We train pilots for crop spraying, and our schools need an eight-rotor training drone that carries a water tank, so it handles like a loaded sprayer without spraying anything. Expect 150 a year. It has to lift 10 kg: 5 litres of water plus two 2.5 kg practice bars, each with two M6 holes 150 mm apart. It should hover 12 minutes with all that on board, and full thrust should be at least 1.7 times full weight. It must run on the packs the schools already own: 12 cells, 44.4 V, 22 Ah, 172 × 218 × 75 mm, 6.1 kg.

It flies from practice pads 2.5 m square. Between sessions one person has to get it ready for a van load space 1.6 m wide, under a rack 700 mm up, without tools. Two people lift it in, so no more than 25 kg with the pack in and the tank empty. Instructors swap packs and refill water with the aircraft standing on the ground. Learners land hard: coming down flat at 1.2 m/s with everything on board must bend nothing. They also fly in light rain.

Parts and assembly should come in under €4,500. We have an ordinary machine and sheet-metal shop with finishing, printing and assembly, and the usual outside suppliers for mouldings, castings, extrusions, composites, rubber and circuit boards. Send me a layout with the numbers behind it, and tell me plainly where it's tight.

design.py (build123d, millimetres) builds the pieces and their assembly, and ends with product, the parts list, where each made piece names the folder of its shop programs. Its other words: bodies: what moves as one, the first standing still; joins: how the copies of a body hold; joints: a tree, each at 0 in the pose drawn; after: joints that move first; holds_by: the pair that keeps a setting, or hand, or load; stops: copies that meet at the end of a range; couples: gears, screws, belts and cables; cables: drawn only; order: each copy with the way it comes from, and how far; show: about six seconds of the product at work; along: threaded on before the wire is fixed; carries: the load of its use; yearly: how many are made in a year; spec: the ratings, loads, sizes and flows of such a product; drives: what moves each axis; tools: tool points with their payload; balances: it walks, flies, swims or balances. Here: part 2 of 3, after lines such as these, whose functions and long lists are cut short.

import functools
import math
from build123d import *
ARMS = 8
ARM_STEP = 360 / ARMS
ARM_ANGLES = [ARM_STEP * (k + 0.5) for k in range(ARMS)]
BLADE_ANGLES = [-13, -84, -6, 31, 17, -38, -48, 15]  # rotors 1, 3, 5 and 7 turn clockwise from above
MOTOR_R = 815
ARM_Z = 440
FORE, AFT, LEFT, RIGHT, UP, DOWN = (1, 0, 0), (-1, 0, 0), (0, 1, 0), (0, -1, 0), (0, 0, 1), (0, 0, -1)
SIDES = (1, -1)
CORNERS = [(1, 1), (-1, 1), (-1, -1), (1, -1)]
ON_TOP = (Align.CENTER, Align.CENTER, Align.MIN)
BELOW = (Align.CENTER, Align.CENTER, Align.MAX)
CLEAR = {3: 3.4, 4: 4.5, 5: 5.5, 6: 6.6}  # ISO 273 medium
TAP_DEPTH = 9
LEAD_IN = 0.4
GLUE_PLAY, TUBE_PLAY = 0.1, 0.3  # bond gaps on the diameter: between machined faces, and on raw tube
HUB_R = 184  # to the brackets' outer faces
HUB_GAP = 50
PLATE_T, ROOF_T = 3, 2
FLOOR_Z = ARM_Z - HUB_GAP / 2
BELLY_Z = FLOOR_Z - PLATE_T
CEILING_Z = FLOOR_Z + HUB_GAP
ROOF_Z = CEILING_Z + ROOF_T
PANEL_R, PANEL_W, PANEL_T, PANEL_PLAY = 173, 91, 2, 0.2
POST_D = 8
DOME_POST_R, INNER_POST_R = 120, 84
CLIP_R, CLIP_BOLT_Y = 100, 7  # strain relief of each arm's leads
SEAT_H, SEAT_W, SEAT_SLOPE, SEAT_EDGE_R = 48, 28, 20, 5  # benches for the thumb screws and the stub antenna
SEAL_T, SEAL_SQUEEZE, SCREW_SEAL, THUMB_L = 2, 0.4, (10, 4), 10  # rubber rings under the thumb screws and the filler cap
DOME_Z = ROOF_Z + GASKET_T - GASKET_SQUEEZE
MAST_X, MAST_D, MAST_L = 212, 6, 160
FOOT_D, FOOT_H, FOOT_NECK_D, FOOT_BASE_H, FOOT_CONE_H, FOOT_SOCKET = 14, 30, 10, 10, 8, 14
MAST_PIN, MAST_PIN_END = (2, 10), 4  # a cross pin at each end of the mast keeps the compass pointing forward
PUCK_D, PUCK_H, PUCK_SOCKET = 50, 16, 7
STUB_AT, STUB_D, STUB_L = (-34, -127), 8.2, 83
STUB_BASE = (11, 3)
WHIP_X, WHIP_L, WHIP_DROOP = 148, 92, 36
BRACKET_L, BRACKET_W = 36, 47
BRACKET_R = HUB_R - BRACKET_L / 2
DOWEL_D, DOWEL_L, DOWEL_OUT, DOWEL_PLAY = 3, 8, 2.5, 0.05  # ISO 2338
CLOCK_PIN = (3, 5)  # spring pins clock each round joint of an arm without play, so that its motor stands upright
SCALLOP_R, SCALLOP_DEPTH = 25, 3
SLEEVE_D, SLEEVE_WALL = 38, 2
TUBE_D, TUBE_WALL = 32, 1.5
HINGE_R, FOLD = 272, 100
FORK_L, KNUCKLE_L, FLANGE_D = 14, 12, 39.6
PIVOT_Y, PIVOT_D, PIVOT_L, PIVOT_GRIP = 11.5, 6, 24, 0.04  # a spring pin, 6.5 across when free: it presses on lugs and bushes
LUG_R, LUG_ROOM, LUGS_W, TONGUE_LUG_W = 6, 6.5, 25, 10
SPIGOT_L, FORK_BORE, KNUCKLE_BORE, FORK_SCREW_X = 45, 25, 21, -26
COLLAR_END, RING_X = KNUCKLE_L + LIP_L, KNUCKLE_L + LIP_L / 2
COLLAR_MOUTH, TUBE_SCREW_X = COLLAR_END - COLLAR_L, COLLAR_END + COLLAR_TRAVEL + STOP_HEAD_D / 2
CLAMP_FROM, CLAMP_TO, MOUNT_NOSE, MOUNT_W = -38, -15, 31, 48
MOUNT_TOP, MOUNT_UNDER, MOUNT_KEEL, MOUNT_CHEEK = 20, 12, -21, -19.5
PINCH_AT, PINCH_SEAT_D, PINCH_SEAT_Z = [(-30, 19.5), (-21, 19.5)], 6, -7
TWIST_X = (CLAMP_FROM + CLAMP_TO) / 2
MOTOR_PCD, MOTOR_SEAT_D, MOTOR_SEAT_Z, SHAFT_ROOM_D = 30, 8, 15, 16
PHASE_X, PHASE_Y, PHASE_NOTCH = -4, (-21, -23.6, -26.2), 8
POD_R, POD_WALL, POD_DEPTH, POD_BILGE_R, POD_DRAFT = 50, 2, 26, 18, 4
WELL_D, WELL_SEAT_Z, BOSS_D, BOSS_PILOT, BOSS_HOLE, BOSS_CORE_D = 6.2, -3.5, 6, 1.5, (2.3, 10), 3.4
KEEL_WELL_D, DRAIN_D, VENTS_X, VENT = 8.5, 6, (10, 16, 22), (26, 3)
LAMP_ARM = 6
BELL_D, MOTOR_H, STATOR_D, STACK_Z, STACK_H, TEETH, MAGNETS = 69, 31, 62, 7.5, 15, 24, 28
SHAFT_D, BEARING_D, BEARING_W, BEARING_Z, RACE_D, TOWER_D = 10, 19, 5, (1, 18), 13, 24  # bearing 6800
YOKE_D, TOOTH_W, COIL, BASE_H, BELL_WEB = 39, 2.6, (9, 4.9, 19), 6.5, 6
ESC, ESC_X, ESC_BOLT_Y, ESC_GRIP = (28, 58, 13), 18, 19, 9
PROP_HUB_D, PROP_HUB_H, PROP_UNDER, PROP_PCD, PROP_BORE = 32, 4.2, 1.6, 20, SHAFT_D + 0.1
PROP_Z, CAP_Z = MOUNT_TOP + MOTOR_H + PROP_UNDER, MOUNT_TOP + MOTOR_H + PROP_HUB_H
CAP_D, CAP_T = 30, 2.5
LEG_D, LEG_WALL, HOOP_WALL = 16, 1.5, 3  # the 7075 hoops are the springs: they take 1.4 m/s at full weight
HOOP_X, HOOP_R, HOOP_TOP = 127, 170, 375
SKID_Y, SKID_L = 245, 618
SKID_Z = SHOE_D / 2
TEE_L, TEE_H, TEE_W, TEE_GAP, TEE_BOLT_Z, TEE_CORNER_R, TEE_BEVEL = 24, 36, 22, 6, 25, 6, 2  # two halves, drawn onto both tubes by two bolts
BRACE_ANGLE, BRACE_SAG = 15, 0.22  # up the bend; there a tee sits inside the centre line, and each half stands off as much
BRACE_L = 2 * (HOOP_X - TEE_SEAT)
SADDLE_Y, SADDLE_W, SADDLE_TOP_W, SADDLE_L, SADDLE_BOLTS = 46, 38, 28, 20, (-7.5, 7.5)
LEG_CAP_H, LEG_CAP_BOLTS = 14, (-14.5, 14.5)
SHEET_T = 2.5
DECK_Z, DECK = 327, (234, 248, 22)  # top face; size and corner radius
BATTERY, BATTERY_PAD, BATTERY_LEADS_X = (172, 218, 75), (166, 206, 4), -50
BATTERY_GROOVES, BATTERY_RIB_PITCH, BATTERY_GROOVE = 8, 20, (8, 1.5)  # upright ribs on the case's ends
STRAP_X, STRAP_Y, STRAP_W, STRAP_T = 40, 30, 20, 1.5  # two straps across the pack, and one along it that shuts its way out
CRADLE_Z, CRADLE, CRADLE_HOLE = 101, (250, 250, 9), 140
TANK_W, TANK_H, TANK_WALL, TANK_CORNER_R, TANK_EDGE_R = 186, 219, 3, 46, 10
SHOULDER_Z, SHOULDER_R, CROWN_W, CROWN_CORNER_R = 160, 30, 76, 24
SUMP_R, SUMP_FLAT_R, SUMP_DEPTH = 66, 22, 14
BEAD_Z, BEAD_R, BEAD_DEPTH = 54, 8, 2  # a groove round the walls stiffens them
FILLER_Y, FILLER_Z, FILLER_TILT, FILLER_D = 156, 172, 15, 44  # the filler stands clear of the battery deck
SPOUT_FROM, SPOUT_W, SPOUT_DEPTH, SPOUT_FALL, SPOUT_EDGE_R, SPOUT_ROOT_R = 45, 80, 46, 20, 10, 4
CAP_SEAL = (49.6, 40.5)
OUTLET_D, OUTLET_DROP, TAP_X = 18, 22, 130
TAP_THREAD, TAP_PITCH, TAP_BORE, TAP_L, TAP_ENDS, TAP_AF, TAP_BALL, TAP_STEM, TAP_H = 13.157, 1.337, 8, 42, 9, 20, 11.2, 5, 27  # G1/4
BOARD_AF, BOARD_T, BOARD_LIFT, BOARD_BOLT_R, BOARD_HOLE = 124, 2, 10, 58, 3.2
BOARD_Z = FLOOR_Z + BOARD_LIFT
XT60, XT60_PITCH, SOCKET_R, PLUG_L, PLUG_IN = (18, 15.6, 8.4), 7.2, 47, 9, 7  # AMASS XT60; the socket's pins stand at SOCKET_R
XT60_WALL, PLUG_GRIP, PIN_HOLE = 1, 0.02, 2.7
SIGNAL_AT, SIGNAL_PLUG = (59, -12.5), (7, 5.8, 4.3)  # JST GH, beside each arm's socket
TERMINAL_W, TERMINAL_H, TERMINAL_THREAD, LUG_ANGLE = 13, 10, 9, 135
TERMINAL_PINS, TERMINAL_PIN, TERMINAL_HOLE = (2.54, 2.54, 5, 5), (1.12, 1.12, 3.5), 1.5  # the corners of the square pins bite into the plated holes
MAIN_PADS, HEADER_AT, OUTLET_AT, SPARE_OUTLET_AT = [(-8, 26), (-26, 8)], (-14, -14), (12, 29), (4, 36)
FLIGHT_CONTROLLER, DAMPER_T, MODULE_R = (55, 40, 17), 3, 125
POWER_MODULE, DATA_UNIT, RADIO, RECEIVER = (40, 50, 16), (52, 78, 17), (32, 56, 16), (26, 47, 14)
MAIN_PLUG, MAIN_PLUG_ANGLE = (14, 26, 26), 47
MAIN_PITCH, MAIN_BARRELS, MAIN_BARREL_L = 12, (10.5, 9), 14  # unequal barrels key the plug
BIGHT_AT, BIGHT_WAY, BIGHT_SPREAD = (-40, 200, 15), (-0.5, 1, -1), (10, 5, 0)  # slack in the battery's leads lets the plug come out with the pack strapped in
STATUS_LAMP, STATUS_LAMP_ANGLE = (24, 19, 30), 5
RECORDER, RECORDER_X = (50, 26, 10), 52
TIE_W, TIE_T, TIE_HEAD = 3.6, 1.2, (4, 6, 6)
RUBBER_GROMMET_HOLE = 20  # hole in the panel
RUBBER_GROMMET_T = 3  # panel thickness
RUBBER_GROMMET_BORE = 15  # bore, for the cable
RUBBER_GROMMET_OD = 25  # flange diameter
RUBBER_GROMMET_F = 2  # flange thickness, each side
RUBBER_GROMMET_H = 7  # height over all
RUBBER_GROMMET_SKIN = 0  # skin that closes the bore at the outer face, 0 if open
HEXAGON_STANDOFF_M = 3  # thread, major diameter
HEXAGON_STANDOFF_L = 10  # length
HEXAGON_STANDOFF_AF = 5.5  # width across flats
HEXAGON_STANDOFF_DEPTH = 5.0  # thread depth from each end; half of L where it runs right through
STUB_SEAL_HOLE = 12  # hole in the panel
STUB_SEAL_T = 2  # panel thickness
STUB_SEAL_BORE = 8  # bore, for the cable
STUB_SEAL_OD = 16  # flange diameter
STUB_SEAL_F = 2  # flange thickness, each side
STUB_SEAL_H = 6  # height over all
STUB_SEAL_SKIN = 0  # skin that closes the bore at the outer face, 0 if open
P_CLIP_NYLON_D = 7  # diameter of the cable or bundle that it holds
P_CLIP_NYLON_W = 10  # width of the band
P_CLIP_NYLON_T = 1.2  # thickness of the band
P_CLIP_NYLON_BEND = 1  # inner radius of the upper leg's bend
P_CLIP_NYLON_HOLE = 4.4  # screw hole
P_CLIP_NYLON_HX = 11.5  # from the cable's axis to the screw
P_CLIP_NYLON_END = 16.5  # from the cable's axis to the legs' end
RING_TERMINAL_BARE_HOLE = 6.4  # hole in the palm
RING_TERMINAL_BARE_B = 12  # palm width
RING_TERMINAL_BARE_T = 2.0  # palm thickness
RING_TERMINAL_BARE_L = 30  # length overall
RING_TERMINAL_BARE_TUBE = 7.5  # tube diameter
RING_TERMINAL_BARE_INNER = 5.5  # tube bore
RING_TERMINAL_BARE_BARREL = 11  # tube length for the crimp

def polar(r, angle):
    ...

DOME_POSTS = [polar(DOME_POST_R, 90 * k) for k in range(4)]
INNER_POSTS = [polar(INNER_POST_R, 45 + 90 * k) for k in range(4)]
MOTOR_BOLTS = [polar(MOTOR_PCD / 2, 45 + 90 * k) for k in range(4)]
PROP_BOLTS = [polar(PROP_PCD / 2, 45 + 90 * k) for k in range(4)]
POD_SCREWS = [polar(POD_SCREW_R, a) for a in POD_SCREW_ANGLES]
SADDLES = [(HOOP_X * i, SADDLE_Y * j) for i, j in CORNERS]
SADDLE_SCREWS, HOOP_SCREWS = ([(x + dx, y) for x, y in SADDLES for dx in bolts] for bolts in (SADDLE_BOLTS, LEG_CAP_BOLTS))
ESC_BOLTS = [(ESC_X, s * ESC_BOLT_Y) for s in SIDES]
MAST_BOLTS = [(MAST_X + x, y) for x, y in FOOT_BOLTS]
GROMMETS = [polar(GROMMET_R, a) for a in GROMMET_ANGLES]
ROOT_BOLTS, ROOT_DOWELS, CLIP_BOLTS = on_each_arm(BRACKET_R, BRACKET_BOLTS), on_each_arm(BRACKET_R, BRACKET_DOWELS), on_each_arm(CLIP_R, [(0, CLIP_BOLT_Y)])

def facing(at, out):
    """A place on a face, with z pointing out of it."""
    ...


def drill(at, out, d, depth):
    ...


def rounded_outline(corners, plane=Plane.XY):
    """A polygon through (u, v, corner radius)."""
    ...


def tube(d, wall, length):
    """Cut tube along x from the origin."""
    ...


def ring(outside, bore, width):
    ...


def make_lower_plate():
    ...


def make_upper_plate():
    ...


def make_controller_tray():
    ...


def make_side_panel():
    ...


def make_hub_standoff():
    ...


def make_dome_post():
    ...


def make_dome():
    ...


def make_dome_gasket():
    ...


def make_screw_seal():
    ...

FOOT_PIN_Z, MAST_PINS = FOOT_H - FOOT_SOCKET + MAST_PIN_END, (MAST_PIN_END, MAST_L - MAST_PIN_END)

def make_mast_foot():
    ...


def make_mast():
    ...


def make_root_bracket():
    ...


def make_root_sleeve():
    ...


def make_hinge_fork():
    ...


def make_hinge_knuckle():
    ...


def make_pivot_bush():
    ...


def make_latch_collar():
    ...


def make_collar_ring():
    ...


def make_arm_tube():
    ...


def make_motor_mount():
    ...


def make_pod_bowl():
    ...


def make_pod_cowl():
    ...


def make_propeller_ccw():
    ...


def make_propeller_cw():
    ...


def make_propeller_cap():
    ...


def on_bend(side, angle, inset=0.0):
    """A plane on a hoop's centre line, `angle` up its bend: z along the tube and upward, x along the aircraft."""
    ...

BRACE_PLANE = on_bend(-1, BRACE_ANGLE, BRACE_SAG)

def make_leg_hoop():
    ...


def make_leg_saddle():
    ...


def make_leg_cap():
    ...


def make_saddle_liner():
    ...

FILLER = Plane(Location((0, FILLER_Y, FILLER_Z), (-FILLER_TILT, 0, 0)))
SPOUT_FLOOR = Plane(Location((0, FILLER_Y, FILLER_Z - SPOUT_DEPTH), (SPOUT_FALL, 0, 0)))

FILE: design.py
def tank_body(inset=0.0):
    """The tank as a solid: a square canister with sloping shoulders, a sump under it, and a spout for the filler."""
    lean, fall = math.atan2((TANK_W - CROWN_W) / 2, TANK_H - SHOULDER_Z), math.atan2(SUMP_DEPTH, SUMP_R - SUMP_FLAT_R)
    sections = [(inset, TANK_W, TANK_CORNER_R, inset), (SHOULDER_Z - inset * math.tan(lean / 2), TANK_W, TANK_CORNER_R, inset),
                (TANK_H - inset, CROWN_W, CROWN_CORNER_R, inset * math.tan(math.pi / 4 - lean / 2))]
    with BuildPart() as spout:
        with BuildSketch(), Locations((0, (SPOUT_FROM + FILLER_Y) / 2)):
            SlotCenterToCenter(FILLER_Y - SPOUT_FROM, SPOUT_W - 2 * inset, rotation=90)
        extrude(amount=TANK_H)
        split(bisect_by=FILLER.offset(-inset), keep=Keep.BOTTOM)
        split(bisect_by=SPOUT_FLOOR.offset(inset), keep=Keep.TOP)
        fillet(spout.edges().filter_by(Axis.Z, reverse=True), SPOUT_EDGE_R - inset)
    with BuildPart() as bead:
        with BuildSketch(Plane.XY.offset(BEAD_Z), mode=Mode.PRIVATE) as girth:
            RectangleRounded(TANK_W, TANK_W, TANK_CORNER_R)
        with BuildSketch(Plane.XZ), Locations((TANK_W / 2 + BEAD_R - BEAD_DEPTH, BEAD_Z)):
            Circle(BEAD_R + inset)
        sweep(path=girth.sketch.wire())
    with BuildPart() as body:
        for z, width, corner, less in sections:
            with BuildSketch(Plane.XY.offset(z)):
                RectangleRounded(width - 2 * less, width - 2 * less, corner - less)
        loft(ruled=True)
        fillet(body.edges().group_by(Axis.Z)[2], SHOULDER_R - inset)
        fillet(body.faces().sort_by(Axis.Z)[0].edges() + body.faces().sort_by(Axis.Z)[-1].edges(), TANK_EDGE_R - inset)
        add(bead.part, mode=Mode.SUBTRACT)
        fillet(body.edges(Select.NEW).filter_by(Plane.XY), BEAD_R - inset)
        with Locations((0, 0, inset)):
            Cone(SUMP_FLAT_R - inset * math.tan(fall / 2), SUMP_R - inset * math.tan(fall / 2), SUMP_DEPTH, align=BELOW)
        add(spout.part)
        fillet(body.edges(Select.NEW), SPOUT_ROOT_R + inset)
    return body.part


def make_tank():
    with BuildPart() as tank:
        add(tank_body())
        add(tank_body(TANK_WALL), mode=Mode.SUBTRACT)
        drill(FILLER.origin, FILLER.z_dir, FILLER_D, 2 * TANK_WALL)
        drill((0, 0, -SUMP_DEPTH), DOWN, OUTLET_D, 2 * TANK_WALL)
    return tank.part


def make_cap_seal():
    return ring(*CAP_SEAL, SEAL_T)


# ---------------------------------------------------------------- bought: tank fittings

WELD_FLANGE_T, WELD_PLAY = 3, 0.2
FILLER_FLANGE_D, FILLER_THREAD, FILLER_PITCH, FILLER_BORE, FILLER_H = 58, 50, 3, 40, 20
STRAINER_RIM, STRAINER_L = (43, 2), 40
FILLER_CAP_D, FILLER_CAP_TOP, CAP_THREAD_L = 58, 3, 15
OUTLET_FLANGE_D, OUTLET_BOSS_D, OUTLET_BOSS_H = 32, 22, 11
ELBOW_REACH, PIPE_IN = 25, 8
PIPE_L = TAP_X - TAP_L / 2 - ELBOW_REACH + 2 * PIPE_IN
ELBOW_TOP = OUTLET_DROP - OUTLET_BOSS_H + PIPE_IN


def make_filler_neck():
    with BuildPart() as neck:
        Cylinder(FILLER_FLANGE_D / 2, WELD_FLANGE_T, align=ON_TOP)
        Cylinder(FILLER_THREAD / 2, FILLER_H, align=ON_TOP)
        Cylinder((FILLER_D - WELD_PLAY) / 2, TANK_WALL, align=BELOW)
        Hole(FILLER_BORE / 2)
        drill((0, 0, FILLER_H), UP, *STRAINER_RIM)
    return neck.part


def make_strainer():
    r, rim, thick = FILLER_BORE / 2 - 0.2, STRAINER_RIM[0] / 2 - 0.2, STRAINER_RIM[1]
    with BuildPart() as strainer:
        with BuildSketch(Plane.XZ):
            Polygon((0, -STRAINER_L), (r - 4, -STRAINER_L), (r, -thick), (rim, -thick), (rim, 0), (r - 1.3, 0), (r - 5.3, 1.5 - STRAINER_L), (0, 1.5 - STRAINER_L), align=None)
        revolve(axis=Axis.Z)
        with Locations((0, 0, -26)), PolarLocations(r - 3, 12):
            Box(10, 2, 20, mode=Mode.SUBTRACT)
    return strainer.part


def make_filler_cap():
    with BuildPart() as cap:
        with BuildSketch(Plane.XY.offset(-CAP_THREAD_L)):
            Circle(FILLER_CAP_D / 2)
            with PolarLocations(FILLER_CAP_D / 2 + 2.5, 12):
                Circle(4, mode=Mode.SUBTRACT)
        extrude(amount=CAP_THREAD_L + FILLER_CAP_TOP)
        drill((0, 0, 0), UP, FILLER_THREAD, CAP_THREAD_L)
    return cap.part


def make_outlet_boss():
    with BuildPart() as boss:
        Cylinder(OUTLET_FLANGE_D / 2, WELD_FLANGE_T, align=BELOW)
        Cylinder(OUTLET_BOSS_D / 2, OUTLET_BOSS_H, align=BELOW)
        Cylinder((OUTLET_D - WELD_PLAY) / 2, TANK_WALL, align=ON_TOP)
        Hole(TAP_THREAD / 2)
    return boss.part


def make_outlet_elbow():
    with BuildPart() as elbow:
        with Locations(((ELBOW_REACH - OUTLET_D / 2) / 2, 0, 0)):
            Box(ELBOW_REACH + OUTLET_D / 2, OUTLET_D, OUTLET_D)
        chamfer(elbow.edges().filter_by(Axis.X), 2)
        Cylinder(TAP_THREAD / 2, ELBOW_TOP, align=ON_TOP)
        drill((0, 0, ELBOW_TOP), UP, TAP_BORE, ELBOW_TOP)
        drill((ELBOW_REACH, 0, 0), FORE, TAP_BORE + 2, ELBOW_REACH + TAP_BORE / 2 + 1)
        drill((ELBOW_REACH, 0, 0), FORE, TAP_THREAD, TAP_ENDS + 2)
    return elbow.part


def make_outlet_pipe():
    return tube(TAP_THREAD, (TAP_THREAD - TAP_BORE) / 2, PIPE_L)


def make_tap_body():
    with BuildPart() as body:
        with BuildSketch(Plane.YZ.offset(-TAP_L / 2)):
            Circle(TAP_THREAD / 2)
        extrude(amount=TAP_ENDS)
        with BuildSketch(Plane.YZ.offset(TAP_ENDS - TAP_L / 2)):
            Circle(TAP_AF / 2 - 0.5)
        extrude(amount=TAP_L - TAP_ENDS)
        for x, length in ((TAP_ENDS - TAP_L / 2, 5), (TAP_L / 2, -TAP_ENDS - 2)):
            with BuildSketch(Plane.YZ.offset(x)):
                RegularPolygon(TAP_AF / 2, 6, major_radius=False)
            extrude(amount=length)
        Cylinder(TAP_STEM, 0.62 * TAP_H, align=ON_TOP)
        drill((TAP_L / 2, 0, 0), FORE, TAP_BORE, TAP_L)
        drill((TAP_L / 2, 0, 0), FORE, TAP_THREAD, TAP_ENDS)
        Sphere(TAP_BALL / 2 + 0.15, mode=Mode.SUBTRACT)
        drill((0, 0, TAP_H), UP, TAP_STEM + 0.2, TAP_H)
    return body.part


def make_tap_handle():
    low = 0.62 * TAP_H + 0.3
    with BuildPart() as handle:
        Sphere(TAP_BALL / 2)
        Cylinder(TAP_STEM / 2, low + 1, align=ON_TOP)
        drill((TAP_L / 2, 0, 0), FORE, TAP_BORE, TAP_L)
        with BuildSketch(Plane.XY.offset(low)):
            Circle(TAP_STEM)
            SlotOverall(24, 5.5)
        extrude(amount=TAP_H - low)
        fillet(handle.faces().sort_by(Axis.Z)[-1].edges(), 0.8)
    return handle.part


# ---------------------------------------------------------------- bought: motor

def make_motor_base():
    with BuildPart() as base:
        with BuildSketch():
            Circle(STATOR_D / 2 + 1)
            with PolarLocations(-PHASE_Y[1], 4):
                RectangleRounded(9, 17, 2, mode=Mode.SUBTRACT)
        extrude(amount=3)
        Cylinder(YOKE_D / 2 - 1, BASE_H, align=ON_TOP)
        Cylinder(TOWER_D / 2, BEARING_Z[1] + BEARING_W, align=ON_TOP)
        Hole(BEARING_D / 2 - 1)
        drill((0, 0, 0), DOWN, BEARING_D, BEARING_Z[0] + BEARING_W)
        drill((0, 0, BEARING_Z[1]), DOWN, BEARING_D, BEARING_W)
        for x, y in MOTOR_BOLTS:
            drill((x, y, 0), DOWN, 4, BASE_H)
    return base.part


def stator_teeth():
    with BuildSketch(Plane.XY.offset(STACK_Z)) as teeth, PolarLocations((YOKE_D + STATOR_D) / 4 - 0.5, TEETH):
        Rectangle((STATOR_D - YOKE_D) / 2, TOOTH_W)
    return teeth.sketch


def make_motor_stator():
    with BuildPart() as stator:
        with BuildSketch(Plane.XY.offset(STACK_Z)):
            Circle(YOKE_D / 2)
            Circle(TOWER_D / 2, mode=Mode.SUBTRACT)
            with PolarLocations(STATOR_D / 2 - 0.75, TEETH):
                Rectangle(1.2, 6)
        extrude(amount=STACK_H)
        extrude(stator_teeth(), STACK_H)
    return stator.part


COIL_Z = STACK_Z + (STACK_H - COIL[2]) / 2


def make_motor_winding():
    with BuildPart() as winding:
        with BuildSketch(Plane.XY.offset(COIL_Z)), PolarLocations((YOKE_D + COIL[0] + 1) / 2, TEETH):
            Rectangle(*COIL[:2])
        extrude(amount=COIL[2])
        with BuildSketch(Plane.XY.offset(COIL_Z)):  # the links between the coils
            Circle(YOKE_D / 2 + COIL[0] - 1)
            Circle(YOKE_D / 2 + 1, mode=Mode.SUBTRACT)
        extrude(amount=-1)
        extrude(stator_teeth(), STACK_H, mode=Mode.SUBTRACT)
    return winding.part


def make_motor_bell():
    r, shaft, seat, shoulder = BELL_D / 2, SHAFT_D / 2, PROP_HUB_D / 2, BEARING_Z[1] + BEARING_W
    web, boss = MOTOR_H - BELL_WEB, MOTOR_H + PROP_HUB_H - 0.7
    with BuildPart() as bell:
        with BuildSketch(Plane.XZ):
            Polygon((0, BEARING_Z[0]), (shaft, BEARING_Z[0]), (shaft, shoulder), (shaft + 1, shoulder), (shaft + 1, web), (14, web), (14, 28), (26.5, 27.5), (r - 1.2, 24), (r - 1.2, 6), (r, 6),
                    (r, 25), (27, 29), (seat, 30), (seat, MOTOR_H), (shaft, MOTOR_H), (shaft, boss - LEAD_IN), (shaft - LEAD_IN, boss), (0, boss), align=None)
        revolve(axis=Axis.Z)
        with PolarLocations(21.5, 8):
            Hole(4)
        with BuildSketch(Plane.XY.offset(STACK_Z)), PolarLocations(r - 2.1, MAGNETS):
            Rectangle(2.2, 5.6)
        extrude(amount=STACK_H)
        for x, y in PROP_BOLTS:
            drill((x, y, MOTOR_H), UP, 3, BELL_WEB)
        drill((0, 0, BEARING_Z[0]), DOWN, 4, TAP_DEPTH)
    return bell.part


def make_bearing_outer():
    return ring(BEARING_D, RACE_D + 0.1, BEARING_W)


def make_bearing_inner():
    return ring(RACE_D, SHAFT_D, BEARING_W)


def make_shaft_screw():
    with BuildPart() as screw:
        Cylinder(SHAFT_D / 2 + 1, 2, align=ON_TOP)
        Cylinder(2, 7, align=BELOW)
        extrude(key_socket(2, 2.5), -1.5, mode=Mode.SUBTRACT)
    return screw.part


# ---------------------------------------------------------------- bought: electrics

def case(length, width, height, corner=3):
    with BuildPart() as box:
        with BuildSketch():
            RectangleRounded(length, width, corner)
        extrude(amount=height)
        chamfer(box.edges().group_by(Axis.Z)[-1], corner / 3)
    return box.part


PORT, PORT_Z = (4, 10, 6), 8  # a keyed plug in its socket


def module(size, ports):
    """A cased board with its plugs at (x, y, turn)."""
    with BuildPart() as unit:
        add(case(*size))
        with Locations(*[Location((x, y, PORT_Z), (0, 0, turn)) for x, y, turn in ports]):
            Box(2 * PORT[0], *PORT[1:])
    return unit.part


PORT_STEP = 12


def make_flight_controller():
    x, y = FLIGHT_CONTROLLER[0] / 2, FLIGHT_CONTROLLER[1] / 2
    return module(FLIGHT_CONTROLLER, [(i * x, j * PORT_STEP, 0) for i, j in CORNERS] + [(i * PORT_STEP, j * y, 90) for i, j in CORNERS])


def ring_module(size):
    return module(size, [(-size[0] / 2, k * PORT_STEP, 0) for k in (-1, 0, 1)])


def make_speed_controller():
    with BuildPart() as unit:
        add(case(*ESC))
        with Locations((0, 0, ESC[2])), GridLocations(4, 1, 5, 1):
            Box(2, ESC[1], 4, mode=Mode.SUBTRACT)  # cooling fins
        with Locations(*[(0, s * ESC_BOLT_Y, ESC[2]) for s in SIDES]):
            CounterBoreHole(CLEAR[3] / 2, 3.5, ESC[2] - ESC_GRIP)
    return unit.part


def xt60_outline(inset):
    """Two corners are cut off, so that the plug goes in one way only."""
    with BuildSketch(Plane.YZ) as outline:
        Rectangle(XT60[1] - 2 * inset, XT60[2] - 2 * inset)
        chamfer(outline.vertices().group_by(Axis.X)[-1], 2)
    return outline.sketch


def make_arm_socket():
    with BuildPart() as socket:
        extrude(xt60_outline(0), -XT60[0])
        extrude(xt60_outline(XT60_WALL), -PLUG_IN, mode=Mode.SUBTRACT)
    return socket.part


def make_arm_plug():
    with BuildPart() as plug:
        extrude(xt60_outline(0), PLUG_L)
        extrude(xt60_outline(XT60_WALL - PLUG_GRIP), -PLUG_IN)
        chamfer(plug.edges().group_by(Axis.X)[0], LEAD_IN)
    return plug.part


def make_signal_connector():
    length, width, height = SIGNAL_PLUG
    with BuildPart() as pair:
        Box(length, width, height, align=ON_TOP)
        with Locations((length / 4, 0, height)):
            Box(length / 2, width / 2, 1.6)  # the plug's latch
    return pair.part


def make_main_terminal():
    with BuildPart() as terminal:
        Box(TERMINAL_W, TERMINAL_W, TERMINAL_H, align=ON_TOP)
        with GridLocations(*TERMINAL_PINS):
            Box(*TERMINAL_PIN, align=BELOW)
        drill((0, 0, TERMINAL_H), UP, 6, TERMINAL_THREAD)
    return terminal.part


def main_barrels():
    with BuildSketch() as barrels:
        for s, d in zip(SIDES, MAIN_BARRELS):
            with Locations((0, s * MAIN_PITCH / 2)):
                Circle(d / 2)
    return barrels.sketch


def make_main_socket():
    with BuildPart() as socket:
        add(case(*MAIN_PLUG))
        extrude(main_barrels(), MAIN_BARREL_L + 1, mode=Mode.SUBTRACT)
    return socket.part


def make_main_plug():
    with BuildPart() as plug:
        add(case(*MAIN_PLUG), rotation=(180, 0, 0))
        extrude(main_barrels(), MAIN_BARREL_L)
        chamfer(plug.edges().group_by(Axis.Z)[-1], 2 * LEAD_IN)
        with Locations(*[(s * MAIN_PLUG[0] / 2, 0, -4 * k) for s in SIDES for k in (1, 2)]):
            Box(1.2, MAIN_PLUG[1], 1.5, mode=Mode.SUBTRACT)  # finger grooves
    return plug.part


def make_battery():
    with BuildPart() as pack:
        add(case(*BATTERY, corner=6))
        with GridLocations(BATTERY_RIB_PITCH, BATTERY[1], BATTERY_GROOVES, 2):
            Box(BATTERY_GROOVE[0], 2 * BATTERY_GROOVE[1], BATTERY[2], align=ON_TOP, mode=Mode.SUBTRACT)
    return pack.part


def battery_strap(span, over=0.0):
    """A strap round pack and deck; `over` is the thickness of the straps that it crosses."""
    high = BATTERY[2] + BATTERY_PAD[2] + SHEET_T
    with BuildPart() as strap:
        with BuildSketch(Plane.XZ), Locations((0, high / 2)):
            RectangleRounded(span + 2 * STRAP_T, high + 2 * (over + STRAP_T), STRAP_T)
            Rectangle(span, high + 2 * over, mode=Mode.SUBTRACT)
        extrude(amount=STRAP_W / 2, both=True)
    return strap.part


def cable_tie(thick, wide):
    """A tie drawn round a leg tube (along z) and a case that lies against its +x side."""
    r = LEG_D / 2

    def loop(grow):
        corner = Vector(r, wide / 2 + grow)
        touch = Vector(polar(r + grow, corner.get_angle(Vector(1, 0)) + math.degrees(math.acos((r + grow) / corner.length))))
        with BuildSketch() as face:
            with BuildLine():
                Polyline(touch, corner, (r + thick + grow, corner.Y), (r + thick + grow, -corner.Y), (r, -corner.Y), (touch.X, -touch.Y))
                ThreePointArc(touch, (-r - grow, 0), (touch.X, -touch.Y))
            make_face()
        return face.sketch

    with BuildPart() as tie:
        extrude(loop(TIE_T), TIE_W / 2, both=True)
        extrude(loop(0), TIE_W / 2, both=True, mode=Mode.SUBTRACT)
        with Locations((r + thick + 2.5, 0, 0)):
            Box(*TIE_HEAD)
    return tie.part


def make_lead_tie():
    """Lashes the two main leads to the standoff between them, lying at 45 degrees to all three."""
    wide, high = POST_D + 2 * MAIN_WIRE, POST_D * math.sqrt(2) + TIE_W
    with BuildPart() as tie:
        with BuildSketch():
            RectangleRounded(wide + 2 * TIE_T, high + 2 * TIE_T, MAIN_WIRE / 2 + TIE_T)
            RectangleRounded(wide, high, MAIN_WIRE / 2, mode=Mode.SUBTRACT)
        extrude(amount=TIE_W / 2, both=True)
        with Locations((wide / 2 + 2.5, 0, 0)):
            Box(*TIE_HEAD)
    return tie.part


def make_satellite_antenna():
    r = PUCK_D / 2
    with BuildPart() as puck:
        revolve(rounded_outline([(0, 0, 0), (MAST_D, 0, 0), (10, 7, 0), (r, 9, 1.5), (r, PUCK_H - 2, 2.5), (0, PUCK_H, 0)], Plane.XZ), Axis.Z)
        drill((0, 0, 0), DOWN, MAST_D + GLUE_PLAY, PUCK_SOCKET)
        drill((0, r, PUCK_SOCKET - MAST_PIN_END), LEFT, MAST_PIN[0], PUCK_D)
    return puck.part


AERIAL_THREAD = 8


def make_stub_antenna():
    with BuildPart() as stub:
        Cylinder(STUB_D / 2, STUB_L, align=ON_TOP)
        fillet(stub.edges().group_by(Axis.Z)[-1], 3)
        Cylinder(STUB_BASE[0] / 2, STUB_BASE[1], align=ON_TOP)
        Cylinder(3, AERIAL_THREAD, align=BELOW)
    return stub.part


def make_whip_antenna():
    run, drop = polar(1, WHIP_DROOP)
    with BuildPart() as whip:
        Cylinder(5, 16, align=BELOW)
        fillet(whip.edges().group_by(Axis.Z)[0], 2)
        with Locations(facing((0, 0, -8), (run, 0, -drop))):
            Cylinder(1.25, WHIP_L, align=ON_TOP)
        Cylinder(3, AERIAL_THREAD, align=ON_TOP)
    return whip.part


def make_heading_lamp():
    with BuildPart() as lamp:
        Cone(3.5, 6.5, 15, align=BELOW)
        fillet(lamp.edges().group_by(Axis.Z)[0], 3)
        Cylinder((DRAIN_D - GLUE_PLAY) / 2, 2 * POD_WALL, align=ON_TOP)
    return lamp.part


def make_rubber_grommet_grommet():
    with BuildPart() as grommet:
        with Locations((0, 0, RUBBER_GROMMET_F / 2), (0, 0, -RUBBER_GROMMET_T - RUBBER_GROMMET_F / 2)):
            Cylinder(RUBBER_GROMMET_OD / 2, RUBBER_GROMMET_F)
        fillet(grommet.edges(), 0.4 * RUBBER_GROMMET_F)
        with Locations((0, 0, -RUBBER_GROMMET_T / 2)):
            Cylinder(RUBBER_GROMMET_HOLE / 2, RUBBER_GROMMET_T)  # the groove that the panel sits in
        with Locations((0, 0, RUBBER_GROMMET_F - RUBBER_GROMMET_SKIN)):
            Cylinder(RUBBER_GROMMET_BORE / 2, RUBBER_GROMMET_H - RUBBER_GROMMET_SKIN, align=(Align.CENTER, Align.CENTER, Align.MAX), mode=Mode.SUBTRACT)
        rims = grommet.edges().filter_by(GeomType.CIRCLE).filter_by(lambda e: abs(e.radius - RUBBER_GROMMET_BORE / 2) < 0.01).sort_by(Axis.Z)
        fillet(rims[:1] if RUBBER_GROMMET_SKIN else rims, 0.2 * RUBBER_GROMMET_F)
    return grommet.part


def make_hexagon_standoff_standoff():
    up = (Align.CENTER, Align.CENTER, Align.MIN)
    with BuildPart() as standoff:
        Cylinder(0.59 * HEXAGON_STANDOFF_AF, HEXAGON_STANDOFF_L, align=up)
        chamfer(standoff.edges().filter_by(GeomType.CIRCLE), 0.08 * HEXAGON_STANDOFF_AF)  # turned ends, which cut the hexagon's corners
        with BuildSketch():
            RegularPolygon(HEXAGON_STANDOFF_AF / 2, 6, major_radius=False, rotation=30)
        extrude(amount=HEXAGON_STANDOFF_L, mode=Mode.INTERSECT)
        with Locations((0, 0, 0), (0, 0, HEXAGON_STANDOFF_L - HEXAGON_STANDOFF_DEPTH)):
            Cylinder(HEXAGON_STANDOFF_M / 2, HEXAGON_STANDOFF_DEPTH, align=up, mode=Mode.SUBTRACT)  # threads, at their major diameter
    return standoff.part


def make_stub_seal_grommet():
    with BuildPart() as grommet:
        with Locations((0, 0, STUB_SEAL_F / 2), (0, 0, -STUB_SEAL_T - STUB_SEAL_F / 2)):
            Cylinder(STUB_SEAL_OD / 2, STUB_SEAL_F)
        fillet(grommet.edges(), 0.4 * STUB_SEAL_F)
        with Locations((0, 0, -STUB_SEAL_T / 2)):
            Cylinder(STUB_SEAL_HOLE / 2, STUB_SEAL_T)  # the groove that the panel sits in
        with Locations((0, 0, STUB_SEAL_F - STUB_SEAL_SKIN)):
            Cylinder(STUB_SEAL_BORE / 2, STUB_SEAL_H - STUB_SEAL_SKIN, align=(Align.CENTER, Align.CENTER, Align.MAX), mode=Mode.SUBTRACT)
        rims = grommet.edges().filter_by(GeomType.CIRCLE).filter_by(lambda e: abs(e.radius - STUB_SEAL_BORE / 2) < 0.01).sort_by(Axis.Z)
        fillet(rims[:1] if STUB_SEAL_SKIN else rims, 0.2 * STUB_SEAL_F)
    return grommet.part


def make_p_clip_nylon_band():
    r, b = P_CLIP_NYLON_D / 2 + P_CLIP_NYLON_T / 2, P_CLIP_NYLON_BEND + P_CLIP_NYLON_T / 2  # to the middle of the band: the loop, the upper leg's bend
    zl, zu = r + P_CLIP_NYLON_T / 2, 1.5 * P_CLIP_NYLON_T + 0.2
    fall = math.asin((zl - zu - b) / (r + b))
    xb = (r + b) * math.cos(fall)
    deg = math.degrees(fall)
    with BuildPart() as band:
        with BuildLine(Plane.XZ) as path:
            Line((P_CLIP_NYLON_END, P_CLIP_NYLON_T / 2), (0, P_CLIP_NYLON_T / 2))
            CenterArc((0, zl), r, -90, -270 - deg)
            CenterArc((xb, zu + b), b, 180 - deg, 90 + deg)
            Line((xb, zu), (P_CLIP_NYLON_END, zu))
        with BuildSketch(Plane(origin=(P_CLIP_NYLON_END, 0, P_CLIP_NYLON_T / 2), x_dir=(0, 1, 0), z_dir=(-1, 0, 0))):
            Rectangle(P_CLIP_NYLON_W, P_CLIP_NYLON_T)
        sweep(path=path.line)
        with Locations((P_CLIP_NYLON_HX, 0)):
            Cylinder(P_CLIP_NYLON_HOLE / 2, 10, mode=Mode.SUBTRACT)
        fillet(band.edges().filter_by(Axis.Z).group_by(Axis.X)[-1], 0.4 * P_CLIP_NYLON_W)  # the legs' rounded ends
    return band.part


def make_ring_terminal_bare_lug():
    end = RING_TERMINAL_BARE_L - RING_TERMINAL_BARE_B / 2
    with BuildPart() as lug:
        with BuildSketch():
            Circle(RING_TERMINAL_BARE_B / 2)
            with Locations((RING_TERMINAL_BARE_B / 4, 0)):
                Rectangle(RING_TERMINAL_BARE_B / 2 + 0.2, RING_TERMINAL_BARE_B)
            Circle(RING_TERMINAL_BARE_HOLE / 2, mode=Mode.SUBTRACT)
        extrude(amount=RING_TERMINAL_BARE_T)
        with BuildSketch(Plane.YZ.offset(RING_TERMINAL_BARE_B / 2)):  # the flat palm opens into the tube
            with Locations((0, RING_TERMINAL_BARE_T / 2)):
                RectangleRounded(RING_TERMINAL_BARE_B, RING_TERMINAL_BARE_T, 0.2 * RING_TERMINAL_BARE_T)
        with BuildSketch(Plane.YZ.offset(end - RING_TERMINAL_BARE_BARREL)):
            with Locations((0, RING_TERMINAL_BARE_TUBE / 2)):
                RectangleRounded(RING_TERMINAL_BARE_TUBE, RING_TERMINAL_BARE_TUBE, RING_TERMINAL_BARE_TUBE / 2 - 0.02)  # as good as round
        loft()
        with BuildSketch(Plane.YZ.offset(end - RING_TERMINAL_BARE_BARREL)):
            with Locations((0, RING_TERMINAL_BARE_TUBE / 2)):
                Circle(RING_TERMINAL_BARE_TUBE / 2)
        extrude(amount=RING_TERMINAL_BARE_BARREL)
        with BuildSketch(Plane.YZ.offset(end)):
            with Locations((0, RING_TERMINAL_BARE_TUBE / 2)):
                Circle(RING_TERMINAL_BARE_INNER / 2)
        extrude(amount=-RING_TERMINAL_BARE_BARREL, mode=Mode.SUBTRACT)
        with Locations((end - RING_TERMINAL_BARE_BARREL + 1.3, 0, RING_TERMINAL_BARE_TUBE)):
            Cylinder(0.8, RING_TERMINAL_BARE_TUBE, mode=Mode.SUBTRACT)  # to see that the wire is home
    return lug.part


# ---------------------------------------------------------------- bought: fasteners

def key_socket(z, across):
    with BuildSketch(Plane.XY.offset(z)) as hexagon:
        RegularPolygon(across / 2, 6, major_radius=False)
    return hexagon.sketch


@functools.cache
def button_screw(d, length):  # ISO 7380
    with BuildPart() as screw:
        with BuildSketch(Plane.XZ):
            Polygon((0, -length), (d / 2, -length), (d / 2, 0), (0.95 * d, 0), (0.9 * d, 0.2 * d), (0.42 * d, 0.55 * d), (0, 0.55 * d), align=None)
        revolve(axis=Axis.Z)
        extrude(key_socket(0.55 * d, 0.625 * d), -0.35 * d, mode=Mode.SUBTRACT)
    return screw.part


@functools.cache
def cap_screw(d, length):  # ISO 4762
    with BuildPart() as screw:
        Cylinder(0.75 * d + 0.5, d, align=ON_TOP)
        Cylinder(d / 2, length, align=BELOW)
        extrude(key_socket(d, d - 0.5), -0.55 * d, mode=Mode.SUBTRACT)
    return screw.part


def make_pod_screw():  # pan-head tapping screw 2.9 x 13
    with BuildPart() as screw:
        with BuildSketch(Plane.XZ):
            Polygon((0, -13), (0.3, -13), (1.45, -10.7), (1.45, 0), (2.75, 0), (2.75, 1.4), (1.8, 2.4), (0, 2.4), align=None)
        revolve(axis=Axis.Z)
        with BuildSketch(Plane.XY.offset(2.4)):
            Rectangle(2.8, 0.7)
            Rectangle(0.7, 2.8)
        extrude(amount=-1.3, mode=Mode.SUBTRACT)
    return screw.part


STUD_L = 16


def make_post_stud():  # ISO 4026
    with BuildPart() as stud:
        Cylinder(2, STUD_L, align=BELOW)
        extrude(key_socket(0, 2), -2.5, mode=Mode.SUBTRACT)
    return stud.part


def make_thumb_screw():  # DIN 464 M4 x 10
    with BuildPart() as screw:
        with BuildSketch(Plane.XY.offset(6)):
            Circle(8)
            with PolarLocations(8, 24):
                Rectangle(0.6, 0.6, rotation=45, mode=Mode.SUBTRACT)
        extrude(amount=3.5)
        Cylinder(4, 6, align=ON_TOP)
        Cylinder(2, THUMB_L, align=BELOW)
    return screw.part


def nut(d, across, height, collar=0.0):
    with BuildPart() as part:
        extrude(key_socket(0, across), height)
        if collar:
            Cylinder(across / 2 - 0.3, height + collar, align=ON_TOP)
        Hole(d / 2)
    return part.part


@functools.cache
def spring_pin(d, length):  # ISO 8752, as it sits in its hole
    wall = d / 5
    with BuildPart() as pin:
        with BuildSketch(Plane.XZ):
            bore, nose = d / 2 - wall, (d - wall) / 2
            Polygon((bore, 0), (bore, -length), (nose, -length), (d / 2, wall - length), (d / 2, -wall), (nose, 0), align=None)
        revolve(axis=Axis.Z)
        with Locations((0, -d / 2, 0)):
            Box(0.12 * d, d, length, align=BELOW, mode=Mode.SUBTRACT)
    return pin.part


def make_bracket_dowel():  # ISO 2338
    with BuildPart() as dowel:
        Cylinder(DOWEL_D / 2, DOWEL_L, align=ON_TOP)
        chamfer(dowel.edges().filter_by(GeomType.CIRCLE), DOWEL_D / 10)
    return dowel.part


# ---------------------------------------------------------------- places

ARM_AT = [Location((0, 0, ARM_Z), (0, 0, a)) for a in ARM_ANGLES]
HINGE_AT = [arm * Pos(HINGE_R, 0, 0) for arm in ARM_AT]
POD_AT = [arm * Pos(MOTOR_R, 0, 0) for arm in ARM_AT]
MOTOR_AT = [pod * Pos(0, 0, MOUNT_TOP) for pod in POD_AT]
ROTOR_AT = [pod * Rot(0, 0, blade - arm) for pod, blade, arm in zip(POD_AT, BLADE_ANGLES, ARM_ANGLES)]
PLUG_R, PLUG_Z = SOCKET_R + XT60[0] - 2, BOARD_Z + BOARD_T + XT60[2] / 2 - ARM_Z
TEE_AT = [Location((HOOP_X * i, SKID_Y * j, SKID_Z), (0, 0, 90 - 90 * j)) for i, j in CORNERS] + [
    Plane(BRACE_PLANE.origin + Vector(s * HOOP_X, 0, 0), x_dir=-s * BRACE_PLANE.z_dir, z_dir=(-s, 0, 0)).location for s in SIDES]
TEE_SPREAD = [0] * len(CORNERS) + [BRACE_SAG] * len(SIDES)
TEE_HALF_AT = [at * Rot(0, 0, turn) * Location((0, spread, 0), (math.degrees(spread / TEE_H), 0, 0)) for at, spread in zip(TEE_AT, TEE_SPREAD) for turn in (0, 180)]
TEE_SCREW_AT, TEE_NUT_AT = ([at * facing((0, s * (TEE_W / 2 + spread * (1 - z / TEE_H)), z), (0, s, 0)) for at, spread in zip(TEE_AT, TEE_SPREAD) for z in (0, TEE_BOLT_Z)] for s in SIDES)
MAST_AT = Pos(MAST_X, 0, FLOOR_Z + FOOT_H - FOOT_SOCKET)
BRACE_AT = Pos(-BRACE_L / 2, 0, 0) * BRACE_PLANE.location
POWER_AT, DATA_AT, RADIO_AT, RECEIVER_AT = (Rot(0, 0, 45 + 90 * k) * Pos(MODULE_R, 0, ROOF_Z) for k in range(4))
SPARE_AT = DATA_AT * Pos(0, 0, DATA_UNIT[2])  # the second power module rides on the data unit
CONTROLLER_AT = Pos(0, 0, ROOF_Z + SHEET_T + DAMPER_T)
CLIP_AT = [Rot(0, 0, a) * Location((CLIP_R, CLIP_BOLT_Y - P_CLIP_NYLON_HX, FLOOR_Z), (0, 0, 90)) for a in ARM_ANGLES]
CLIP_TOP = FLOOR_Z + 2 * P_CLIP_NYLON_T + 0.2
LUG_Z = BOARD_Z + BOARD_T + TERMINAL_H
LUG_AT = [Location((x, y, LUG_Z), (0, 0, LUG_ANGLE)) for x, y in MAIN_PADS]
LEAD_TIE_AT = Rot(0, 0, LUG_ANGLE) * Pos(INNER_POST_R, 0, LUG_Z + RING_TERMINAL_BARE_TUBE / 2)
BATTERY_AT = Pos(0, 0, DECK_Z + BATTERY_PAD[2])
FILLER_AT = Pos(0, 0, CRADLE_Z) * FILLER.location
ELBOW_AT = Pos(0, 0, CRADLE_Z - SUMP_DEPTH - OUTLET_DROP)
TAP_AT = ELBOW_AT * Location((TAP_X, 0, 0), (0, 180, 0))

PLUG_TIE_AT = Pos(-HOOP_X, 0, 0) * on_bend(1, MAIN_PLUG_ANGLE).location
MAIN_PLUG_AT = PLUG_TIE_AT * Pos((LEG_D + MAIN_PLUG[0]) / 2, 0, -MAIN_PLUG[2] / 2)
LAMP_TIE_AT = Pos(HOOP_X, 0, 0) * on_bend(-1, STATUS_LAMP_ANGLE).location * Rot(0, 0, 180)
STATUS_LAMP_AT = LAMP_TIE_AT * Pos((LEG_D + STATUS_LAMP[0]) / 2, 0, -STATUS_LAMP[2] / 2)
RECORDER_TIE_AT = Plane(BRACE_PLANE.origin + Vector(RECORDER_X, 0, 0), x_dir=DOWN, z_dir=FORE).location
RECORDER_AT = Pos(BRACE_PLANE.origin + Vector(RECORDER_X, 0, -LEG_D / 2)) * Rot(180, 0, 0)


def each(places, piece, *within):
    """Copies of a piece at every place, once for each spot within it."""
    return [place * spot * piece for place in places for spot in within or [Location()]]


def upright(points, z):
    return [Pos(x, y, z) for x, y in points]


def hanging(points, z):
    return [facing((x, y, z), DOWN) for x, y in points]


def across(x, width):
    return [facing((x, s * width / 2, 0), (0, s, 0)) for s in SIDES]


CLOCK_PIN_AT = [facing((r, 0, s * high / 2), (0, 0, s)) for r, high in ((BRACKET_R, HUB_GAP - 2 * SCALLOP_DEPTH), (HINGE_R + FORK_SCREW_X, SLEEVE_D), (HINGE_R + TUBE_SCREW_X, TUBE_D))
                for s in SIDES] + [facing((MOTOR_R + TWIST_X, MOUNT_CHEEK, 0), RIGHT)]


# ---------------------------------------------------------------- wiring

WORLD = Location()
MAIN_WIRE, ARM_WIRE, PHASE_WIRE, SIGNAL_WIRE, BUS_WIRE = 7.5, 3.6, 2.4, 2, 3
POLES = ((1, "red rubber"), (-1, "black rubber"))


def spot(place, at):
    return list((place * Pos(*at)).position)


def heading(place, way):
    return list(((place * Pos(*way)).position - place.position).normalized())


def via(place, *points, body="frame"):
    return [[body, spot(place, at), heading(place, way)] for at, way in points]


def lead(d, finish, *runs):
    return {"d": d, "finish": finish, "through": [point for run in runs for point in run]}


def arm_leads(k):
    """Plus, minus and the twisted command pair from their plugs through the clip to the speed controller, with a bight for the fold, and three phases on to the motor.
    In the hinge they lie one above the other, next to the pivot."""
    arm, inlet, mouth = f"arm {k + 1}", ESC_X - ESC[0] / 2, HUB_R - BRACKET_L
    eye_y, eye_z = CLIP_BOLT_Y - P_CLIP_NYLON_HX, FLOOR_Z - ARM_Z + P_CLIP_NYLON_T + P_CLIP_NYLON_D / 2
    command = [(SIGNAL_AT[0] + SIGNAL_PLUG[0] / 2 + run, SIGNAL_AT[1], BOARD_Z + BOARD_T + SIGNAL_PLUG[2] / 2 - ARM_Z) for run in (0, PLUG_L)]
    wires = [(ARM_WIRE, finish, [(PLUG_R + PLUG_L, -s * XT60_PITCH / 2, PLUG_Z)], -s * XT60_PITCH / 2, 0) for s, finish in POLES] + [(SIGNAL_WIRE, "white plastic", command, 0, 2.3)]
    supply = [lead(d, finish, via(ARM_AT[k], *[(at, FORE) for at in start], *[((CLIP_R - s * P_CLIP_NYLON_W / 2, eye_y + y / 2, eye_z + z), FORE) for s in SIDES],
                                  ((mouth - 29, y, -2), UP), ((mouth - 15, y, 19), FORE), ((mouth, y, 7), (1, 0, -1.4)), ((mouth + 22, y, y - 7), FORE)),
                   via(HINGE_AT[k], ((-FORK_L - SPIGOT_L, 0, y), FORE), ((-LUG_R / 2, 0, y), FORE)),
                   via(HINGE_AT[k], ((LUG_R / 2, 0, y), FORE), ((KNUCKLE_L + SPIGOT_L, 0, y), FORE), body=arm),
                   via(POD_AT[k], ((CLAMP_FROM, y, 4), FORE), ((inlet, y, 4), FORE), body=arm)) for d, finish, start, y, z in wires]
    phases = [lead(PHASE_WIRE, "black rubber", via(POD_AT[k], ((inlet, y, 4), AFT), ((PHASE_X, y, MOUNT_UNDER), UP), ((PHASE_X, y, MOUNT_TOP + COIL_Z - 1), UP), body=arm)) for y in PHASE_Y]
    return supply + phases


def main_leads():
    leads, barrel = [], RING_TERMINAL_BARE_L - RING_TERMINAL_BARE_B / 2
    for (s, finish), lug, (x, y) in zip(POLES, LUG_AT, GROMMETS):
        bight = Vector(BIGHT_AT) + Vector(BIGHT_SPREAD) * s
        leads.append(lead(MAIN_WIRE, finish, via(BATTERY_AT, ((BATTERY_LEADS_X + s * BATTERY_RIB_PITCH / 2, BATTERY[1] / 2, 25), LEFT), (bight, BIGHT_WAY)),
                          via(MAIN_PLUG_AT, ((MAIN_PLUG[0] / 2, s * MAIN_PITCH / 2, -MAIN_PLUG[2] / 2), AFT))))
        leads.append(lead(MAIN_WIRE, finish, via(MAIN_PLUG_AT, ((0, s * MAIN_PITCH / 2, MAIN_PLUG[2]), UP)),
                          via(WORLD, ((x, y, BELLY_Z - 2), UP), ((x, y, FLOOR_Z + 2), UP)), via(lug, ((barrel + 80, 0, RING_TERMINAL_BARE_TUBE / 2), AFT)),
                          via(LEAD_TIE_AT, ((0, -s * (POST_D + MAIN_WIRE) / 2, 0), AFT)), via(lug, ((barrel, 0, RING_TERMINAL_BARE_TUBE / 2), AFT))))
    return leads


def port(place, size, k, way):
    return via(place, ((-size[0] / 2 - PORT[0], k * PORT_STEP, PORT_Z), way))


def controller_port(side, k, way):
    """The flight controller's plug k (1 or -1) on the side that faces `side`."""
    x, y = (n * (length / 2 + PORT[0]) if n else k * PORT_STEP for n, length in zip(side[:2], FLIGHT_CONTROLLER))
    return via(CONTROLLER_AT, ((x, y, PORT_Z), way))


def control_leads():
    plugged, under, over = BOARD_Z + BOARD_T, CEILING_Z - 12, CONTROLLER_AT.position.Z + PORT_Z
    puck_z = MAST_AT.position.Z + MAST_L - PUCK_SOCKET
    gx, gy = GROMMETS[-1]
    leads = [
        lead(BUS_WIRE, "black rubber", port(POWER_AT, POWER_MODULE, 0, AFT), controller_port(LEFT, 1, RIGHT)),
        lead(BUS_WIRE, "black rubber", port(SPARE_AT, POWER_MODULE, 0, AFT), controller_port(AFT, 1, FORE)),
        lead(BUS_WIRE, "black rubber", port(DATA_AT, DATA_UNIT, -1, AFT), controller_port(LEFT, -1, RIGHT)),
        lead(BUS_WIRE, "black rubber", port(RADIO_AT, RADIO, 0, AFT), controller_port(RIGHT, -1, LEFT)),
        lead(BUS_WIRE, "black rubber", port(RECEIVER_AT, RECEIVER, 0, AFT), controller_port(FORE, -1, AFT)),
        lead(BUS_WIRE, "grey plastic", via(WORLD, ((*HEADER_AT, plugged), UP), ((-34, -18, under - 4), AFT), ((-62, -26, under - 4), AFT), ((-77, -28, CEILING_Z - 1), UP), ((-62, -22, over), (1, 0.4, 0))),
             controller_port(AFT, -1, FORE)),
        lead(SIGNAL_WIRE, "black rubber", port(RADIO_AT, RADIO, 1, AFT), via(WORLD, ((-44, -70, ROOF_Z + PORT_Z), FORE), ((-31, -79, CEILING_Z), (0, -0.5, -1)), ((-33, -104, under - 12), RIGHT), ((*STUB_AT, ROOF_Z - AERIAL_THREAD), UP))),
        lead(SIGNAL_WIRE, "black rubber", port(RECEIVER_AT, RECEIVER, 1, AFT), via(WORLD, ((72, -44, ROOF_Z + PORT_Z), LEFT), ((80, -30, CEILING_Z), (0.6, 0, -1)), ((122, -14, under - 10), (1, 0.4, 0)), ((WHIP_X, 0, BELLY_Z + AERIAL_THREAD), DOWN))),
        lead(SIGNAL_WIRE, "black rubber", via(WORLD, ((MAST_X - 4.5, 0, puck_z), DOWN), ((MAST_X - 4.5, 0, FLOOR_Z + 2 * FOOT_H), DOWN), ((MAST_X - 11, 0, FLOOR_Z + 16), DOWN), ((MAST_X - 24, 0, FLOOR_Z + 3), AFT),
                                              ((PANEL_R - 2, 0, FLOOR_Z + 3), AFT), ((WHIP_X, 14, FLOOR_Z + 6), (-1, 0.3, 0.2)), ((80, 30, CEILING_Z), (-0.6, 0, 1)), ((58, 20, over), (-1, -0.4, 0))), controller_port(FORE, 1, AFT)),
        lead(SIGNAL_WIRE, "black rubber", via(STATUS_LAMP_AT, ((-7, -STATUS_LAMP[1] / 2, STATUS_LAMP[2] / 2), RIGHT)),
             *[via(Pos(HOOP_X - LEG_D / 2 - 4, 0, 0) * on_bend(-1, a).location, ((0, y, 0), UP)) for a, y in ((BRACE_ANGLE, 19), (30, 6), (48, 0), (66, 0))],
             via(WORLD, ((gx, gy, BELLY_Z - 4), UP), ((gx, gy, FLOOR_Z + 4), UP), ((70, -95, under - 8), (-1, 0.3, 0)), ((32, -76, CEILING_Z), (-0.2, 0.4, 1)), ((18, -52, over), (-0.4, 1, 0))), controller_port(RIGHT, 1, LEFT)),
        lead(SIGNAL_WIRE, "black rubber", via(RECORDER_AT, ((RECORDER[0] / 2, 0, RECORDER[2] / 2), FORE)), via(STATUS_LAMP_AT, ((STATUS_LAMP[0] / 2, 0, STATUS_LAMP[2] - 6), AFT))),
        lead(1.5, "black rubber", via(POD_AT[LAMP_ARM], ((ESC_X - ESC[0] / 2, 12, 4), AFT), ((-3, 11, -3), DOWN), ((0, 0, 2 * POD_WALL - POD_DEPTH), DOWN), body=f"arm {LAMP_ARM + 1}")),
    ]
    for way, outlet, place in ((1, OUTLET_AT, POWER_AT), (-1, SPARE_OUTLET_AT, SPARE_AT)):
        for s, finish in POLES:
            x, y = outlet[0] - 1.25 * way * s, outlet[1]
            leads.append(lead(SIGNAL_WIRE, finish, via(WORLD, ((x, y, plugged), UP), ((x + 16 * way, 68, CEILING_Z), (0.3 * way, 0.4, 1)), ((x + 32 * way, 72 + s, place.position.Z + PORT_Z), (way, 0, 0))),
                              via(place, ((-POWER_MODULE[0] / 2 - PORT[0], way * (PORT_STEP + 1.25 * s), PORT_Z), FORE))))
    return leads


if __name__ == "__main__":
    m4x6, m4x8, m4x10, m4x12 = (button_screw(4, length) for length in (6, 8, 10, 12))
    assembly = Compound(children=[
        Pos(0, 0, BELLY_Z) * make_lower_plate(),  # Lower plate-1
        Pos(0, 0, CEILING_Z) * make_upper_plate(),  # Upper plate-1
        *each([Rot(0, 0, ARM_STEP * k) for k in range(ARMS)], make_side_panel(), Pos(PANEL_R, 0, ARM_Z) * Plane.YZ.location),  # Side panel
        *each(upright(DOME_POSTS + INNER_POSTS, FLOOR_Z), make_hub_standoff()),  # Hub standoff
        *each(hanging(ROOT_BOLTS + DOME_POSTS + INNER_POSTS, BELLY_Z), m4x10),  # Lower plate screw
        *each(upright(ROOT_BOLTS, ROOF_Z), m4x8),  # Upper plate screw
        Pos(0, 0, ROOF_Z) * make_controller_tray(),  # Controller tray-1
        *each(upright(INNER_POSTS, ROOF_Z + SHEET_T), m4x12),  # Tray screw
        *each(upright(DOME_POSTS, CEILING_Z + (ROOF_T + STUD_L) / 2), make_post_stud()),  # Post stud
        *each(upright(DOME_POSTS, ROOF_Z), make_dome_post()),  # Dome post
        Pos(0, 0, ROOF_Z) * make_dome_gasket(),  # Dome gasket-1
        Pos(0, 0, DOME_Z) * make_dome(),  # Dome-1
        Pos(*STUB_AT, DOME_Z + SEAT_H) * make_stub_seal_grommet(),  # Antenna grommet-1
        *each(upright(DOME_POSTS, DOME_Z + SEAT_H), make_screw_seal()),  # Screw seal
        *each(upright(DOME_POSTS, DOME_Z + SEAT_H + SEAL_T - SEAL_SQUEEZE), make_thumb_screw()),  # Thumb screw
        Pos(MAST_X, 0, FLOOR_Z) * make_mast_foot(),  # Mast foot-1
        *each(hanging(MAST_BOLTS, BELLY_Z), button_screw(3, 8)),  # Mast screw
        MAST_AT * make_mast(),  # Mast-1
        MAST_AT * Pos(0, 0, MAST_L - PUCK_SOCKET) * make_satellite_antenna(),  # Satellite antenna-1
        *each([MAST_AT], spring_pin(*MAST_PIN), *[facing((0, MAST_PIN[1] / 2, z), LEFT) for z in MAST_PINS]),  # Mast pin

        *each(ARM_AT, make_root_bracket(), Pos(BRACKET_R, 0, 0)),  # Root bracket
        *each(upright(ROOT_DOWELS, FLOOR_Z - DOWEL_OUT), make_bracket_dowel()),  # Bracket dowel
        *each(ARM_AT, make_root_sleeve(), Pos(HUB_R - BRACKET_L, 0, 0)),  # Root sleeve
        *each(ARM_AT, m4x6, *across(BRACKET_R, BRACKET_W)),  # Sleeve screw
        *each(HINGE_AT, make_hinge_fork()),  # Hinge fork
        *each(HINGE_AT, m4x6, *across(FORK_SCREW_X, SLEEVE_D)),  # Fork screw
        *each(HINGE_AT, spring_pin(PIVOT_D + PIVOT_GRIP, PIVOT_L), Pos(0, PIVOT_Y, PIVOT_L / 2)),  # Pivot pin
        *each(HINGE_AT, make_hinge_knuckle()),  # Hinge knuckle
        *each(HINGE_AT, make_pivot_bush(), *[facing((0, PIVOT_Y, s * TONGUE_LUG_W / 2), (0, 0, s)) for s in SIDES]),  # Pivot bush
        *each(HINGE_AT, make_latch_collar()),  # Latch collar
        *each(HINGE_AT, make_collar_ring(), facing((RING_X, 0, 0), FORE)),  # Collar ring
        *each(HINGE_AT, make_arm_tube(), Pos(KNUCKLE_L, 0, 0)),  # Arm tube
        *each(HINGE_AT, button_screw(4, 5), *across(TUBE_SCREW_X, TUBE_D)),  # Tube screw
        *each(ARM_AT, spring_pin(*CLOCK_PIN), *CLOCK_PIN_AT),  # Clocking pin

        *each(POD_AT, make_motor_mount()),  # Motor mount
        *each(POD_AT, cap_screw(3, 14), *hanging(PINCH_AT, PINCH_SEAT_Z)),  # Pinch screw
        *each(POD_AT, m4x10, *hanging(MOTOR_BOLTS, MOTOR_SEAT_Z)),  # Motor screw
        *each(POD_AT, make_speed_controller(), Location((ESC_X, 0, MOUNT_UNDER), (180, 0, 0))),  # Speed controller
        *each(POD_AT, cap_screw(3, 14), *hanging(ESC_BOLTS, MOUNT_UNDER - ESC_GRIP)),  # Controller screw
        *each(POD_AT, make_pod_bowl()),  # Pod bowl
        *each(POD_AT, make_pod_cowl()),  # Pod cowl
        *each(POD_AT, m4x10, facing((TWIST_X, 0, MOUNT_KEEL - POD_WALL), DOWN)),  # Anti-twist screw
        *each(POD_AT, make_pod_screw(), *hanging(POD_SCREWS, WELL_SEAT_Z)),  # Pod screw
        POD_AT[LAMP_ARM] * Pos(0, 0, -POD_DEPTH) * make_heading_lamp(),  # Heading lamp-1
        *each(MOTOR_AT, make_motor_base()),  # Motor base
        *each(MOTOR_AT, make_motor_stator()),  # Motor stator
        *each(MOTOR_AT, make_motor_winding()),  # Motor winding
        *each(MOTOR_AT, make_bearing_outer(), *[Pos(0, 0, z) for z in BEARING_Z]),  # Bearing outer ring
        *each(MOTOR_AT, make_bearing_inner(), *[Pos(0, 0, z) for z in BEARING_Z]),  # Bearing inner ring
        *each(MOTOR_AT, make_shaft_screw(), facing((0, 0, BEARING_Z[0]), DOWN)),  # Shaft screw
        *each(ROTOR_AT, make_motor_bell(), Pos(0, 0, MOUNT_TOP)),  # Motor bell
        *each(ROTOR_AT[0::2], make_propeller_cw(), Pos(0, 0, PROP_Z)),  # Propeller CW
        *each(ROTOR_AT[1::2], make_propeller_ccw(), Pos(0, 0, PROP_Z)),  # Propeller CCW
        *each(ROTOR_AT, make_propeller_cap(), Pos(0, 0, CAP_Z)),  # Propeller cap
        *each(ROTOR_AT, button_screw(3, 12), *upright(PROP_BOLTS, CAP_Z + CAP_T)),  # Propeller screw

        *each(upright(SADDLES, HOOP_TOP), make_leg_saddle()),  # Leg saddle
        *each(upright(SADDLE_SCREWS, FLOOR_Z), m4x10),  # Saddle screw
        *each([Pos(s * HOOP_X, 0, 0) for s in SIDES], make_leg_hoop()),  # Leg hoop
        *each(upright(SADDLES, HOOP_TOP), make_saddle_liner(), Location((0, -SADDLE_L / 2, 0), (0, 0, 90))),  # Saddle liner
        *each(upright(SADDLES, HOOP_TOP), make_leg_cap()),  # Leg cap
        *each(hanging(HOOP_SCREWS, HOOP_TOP - LEG_CAP_H), button_screw(4, 20)),  # Hoop screw
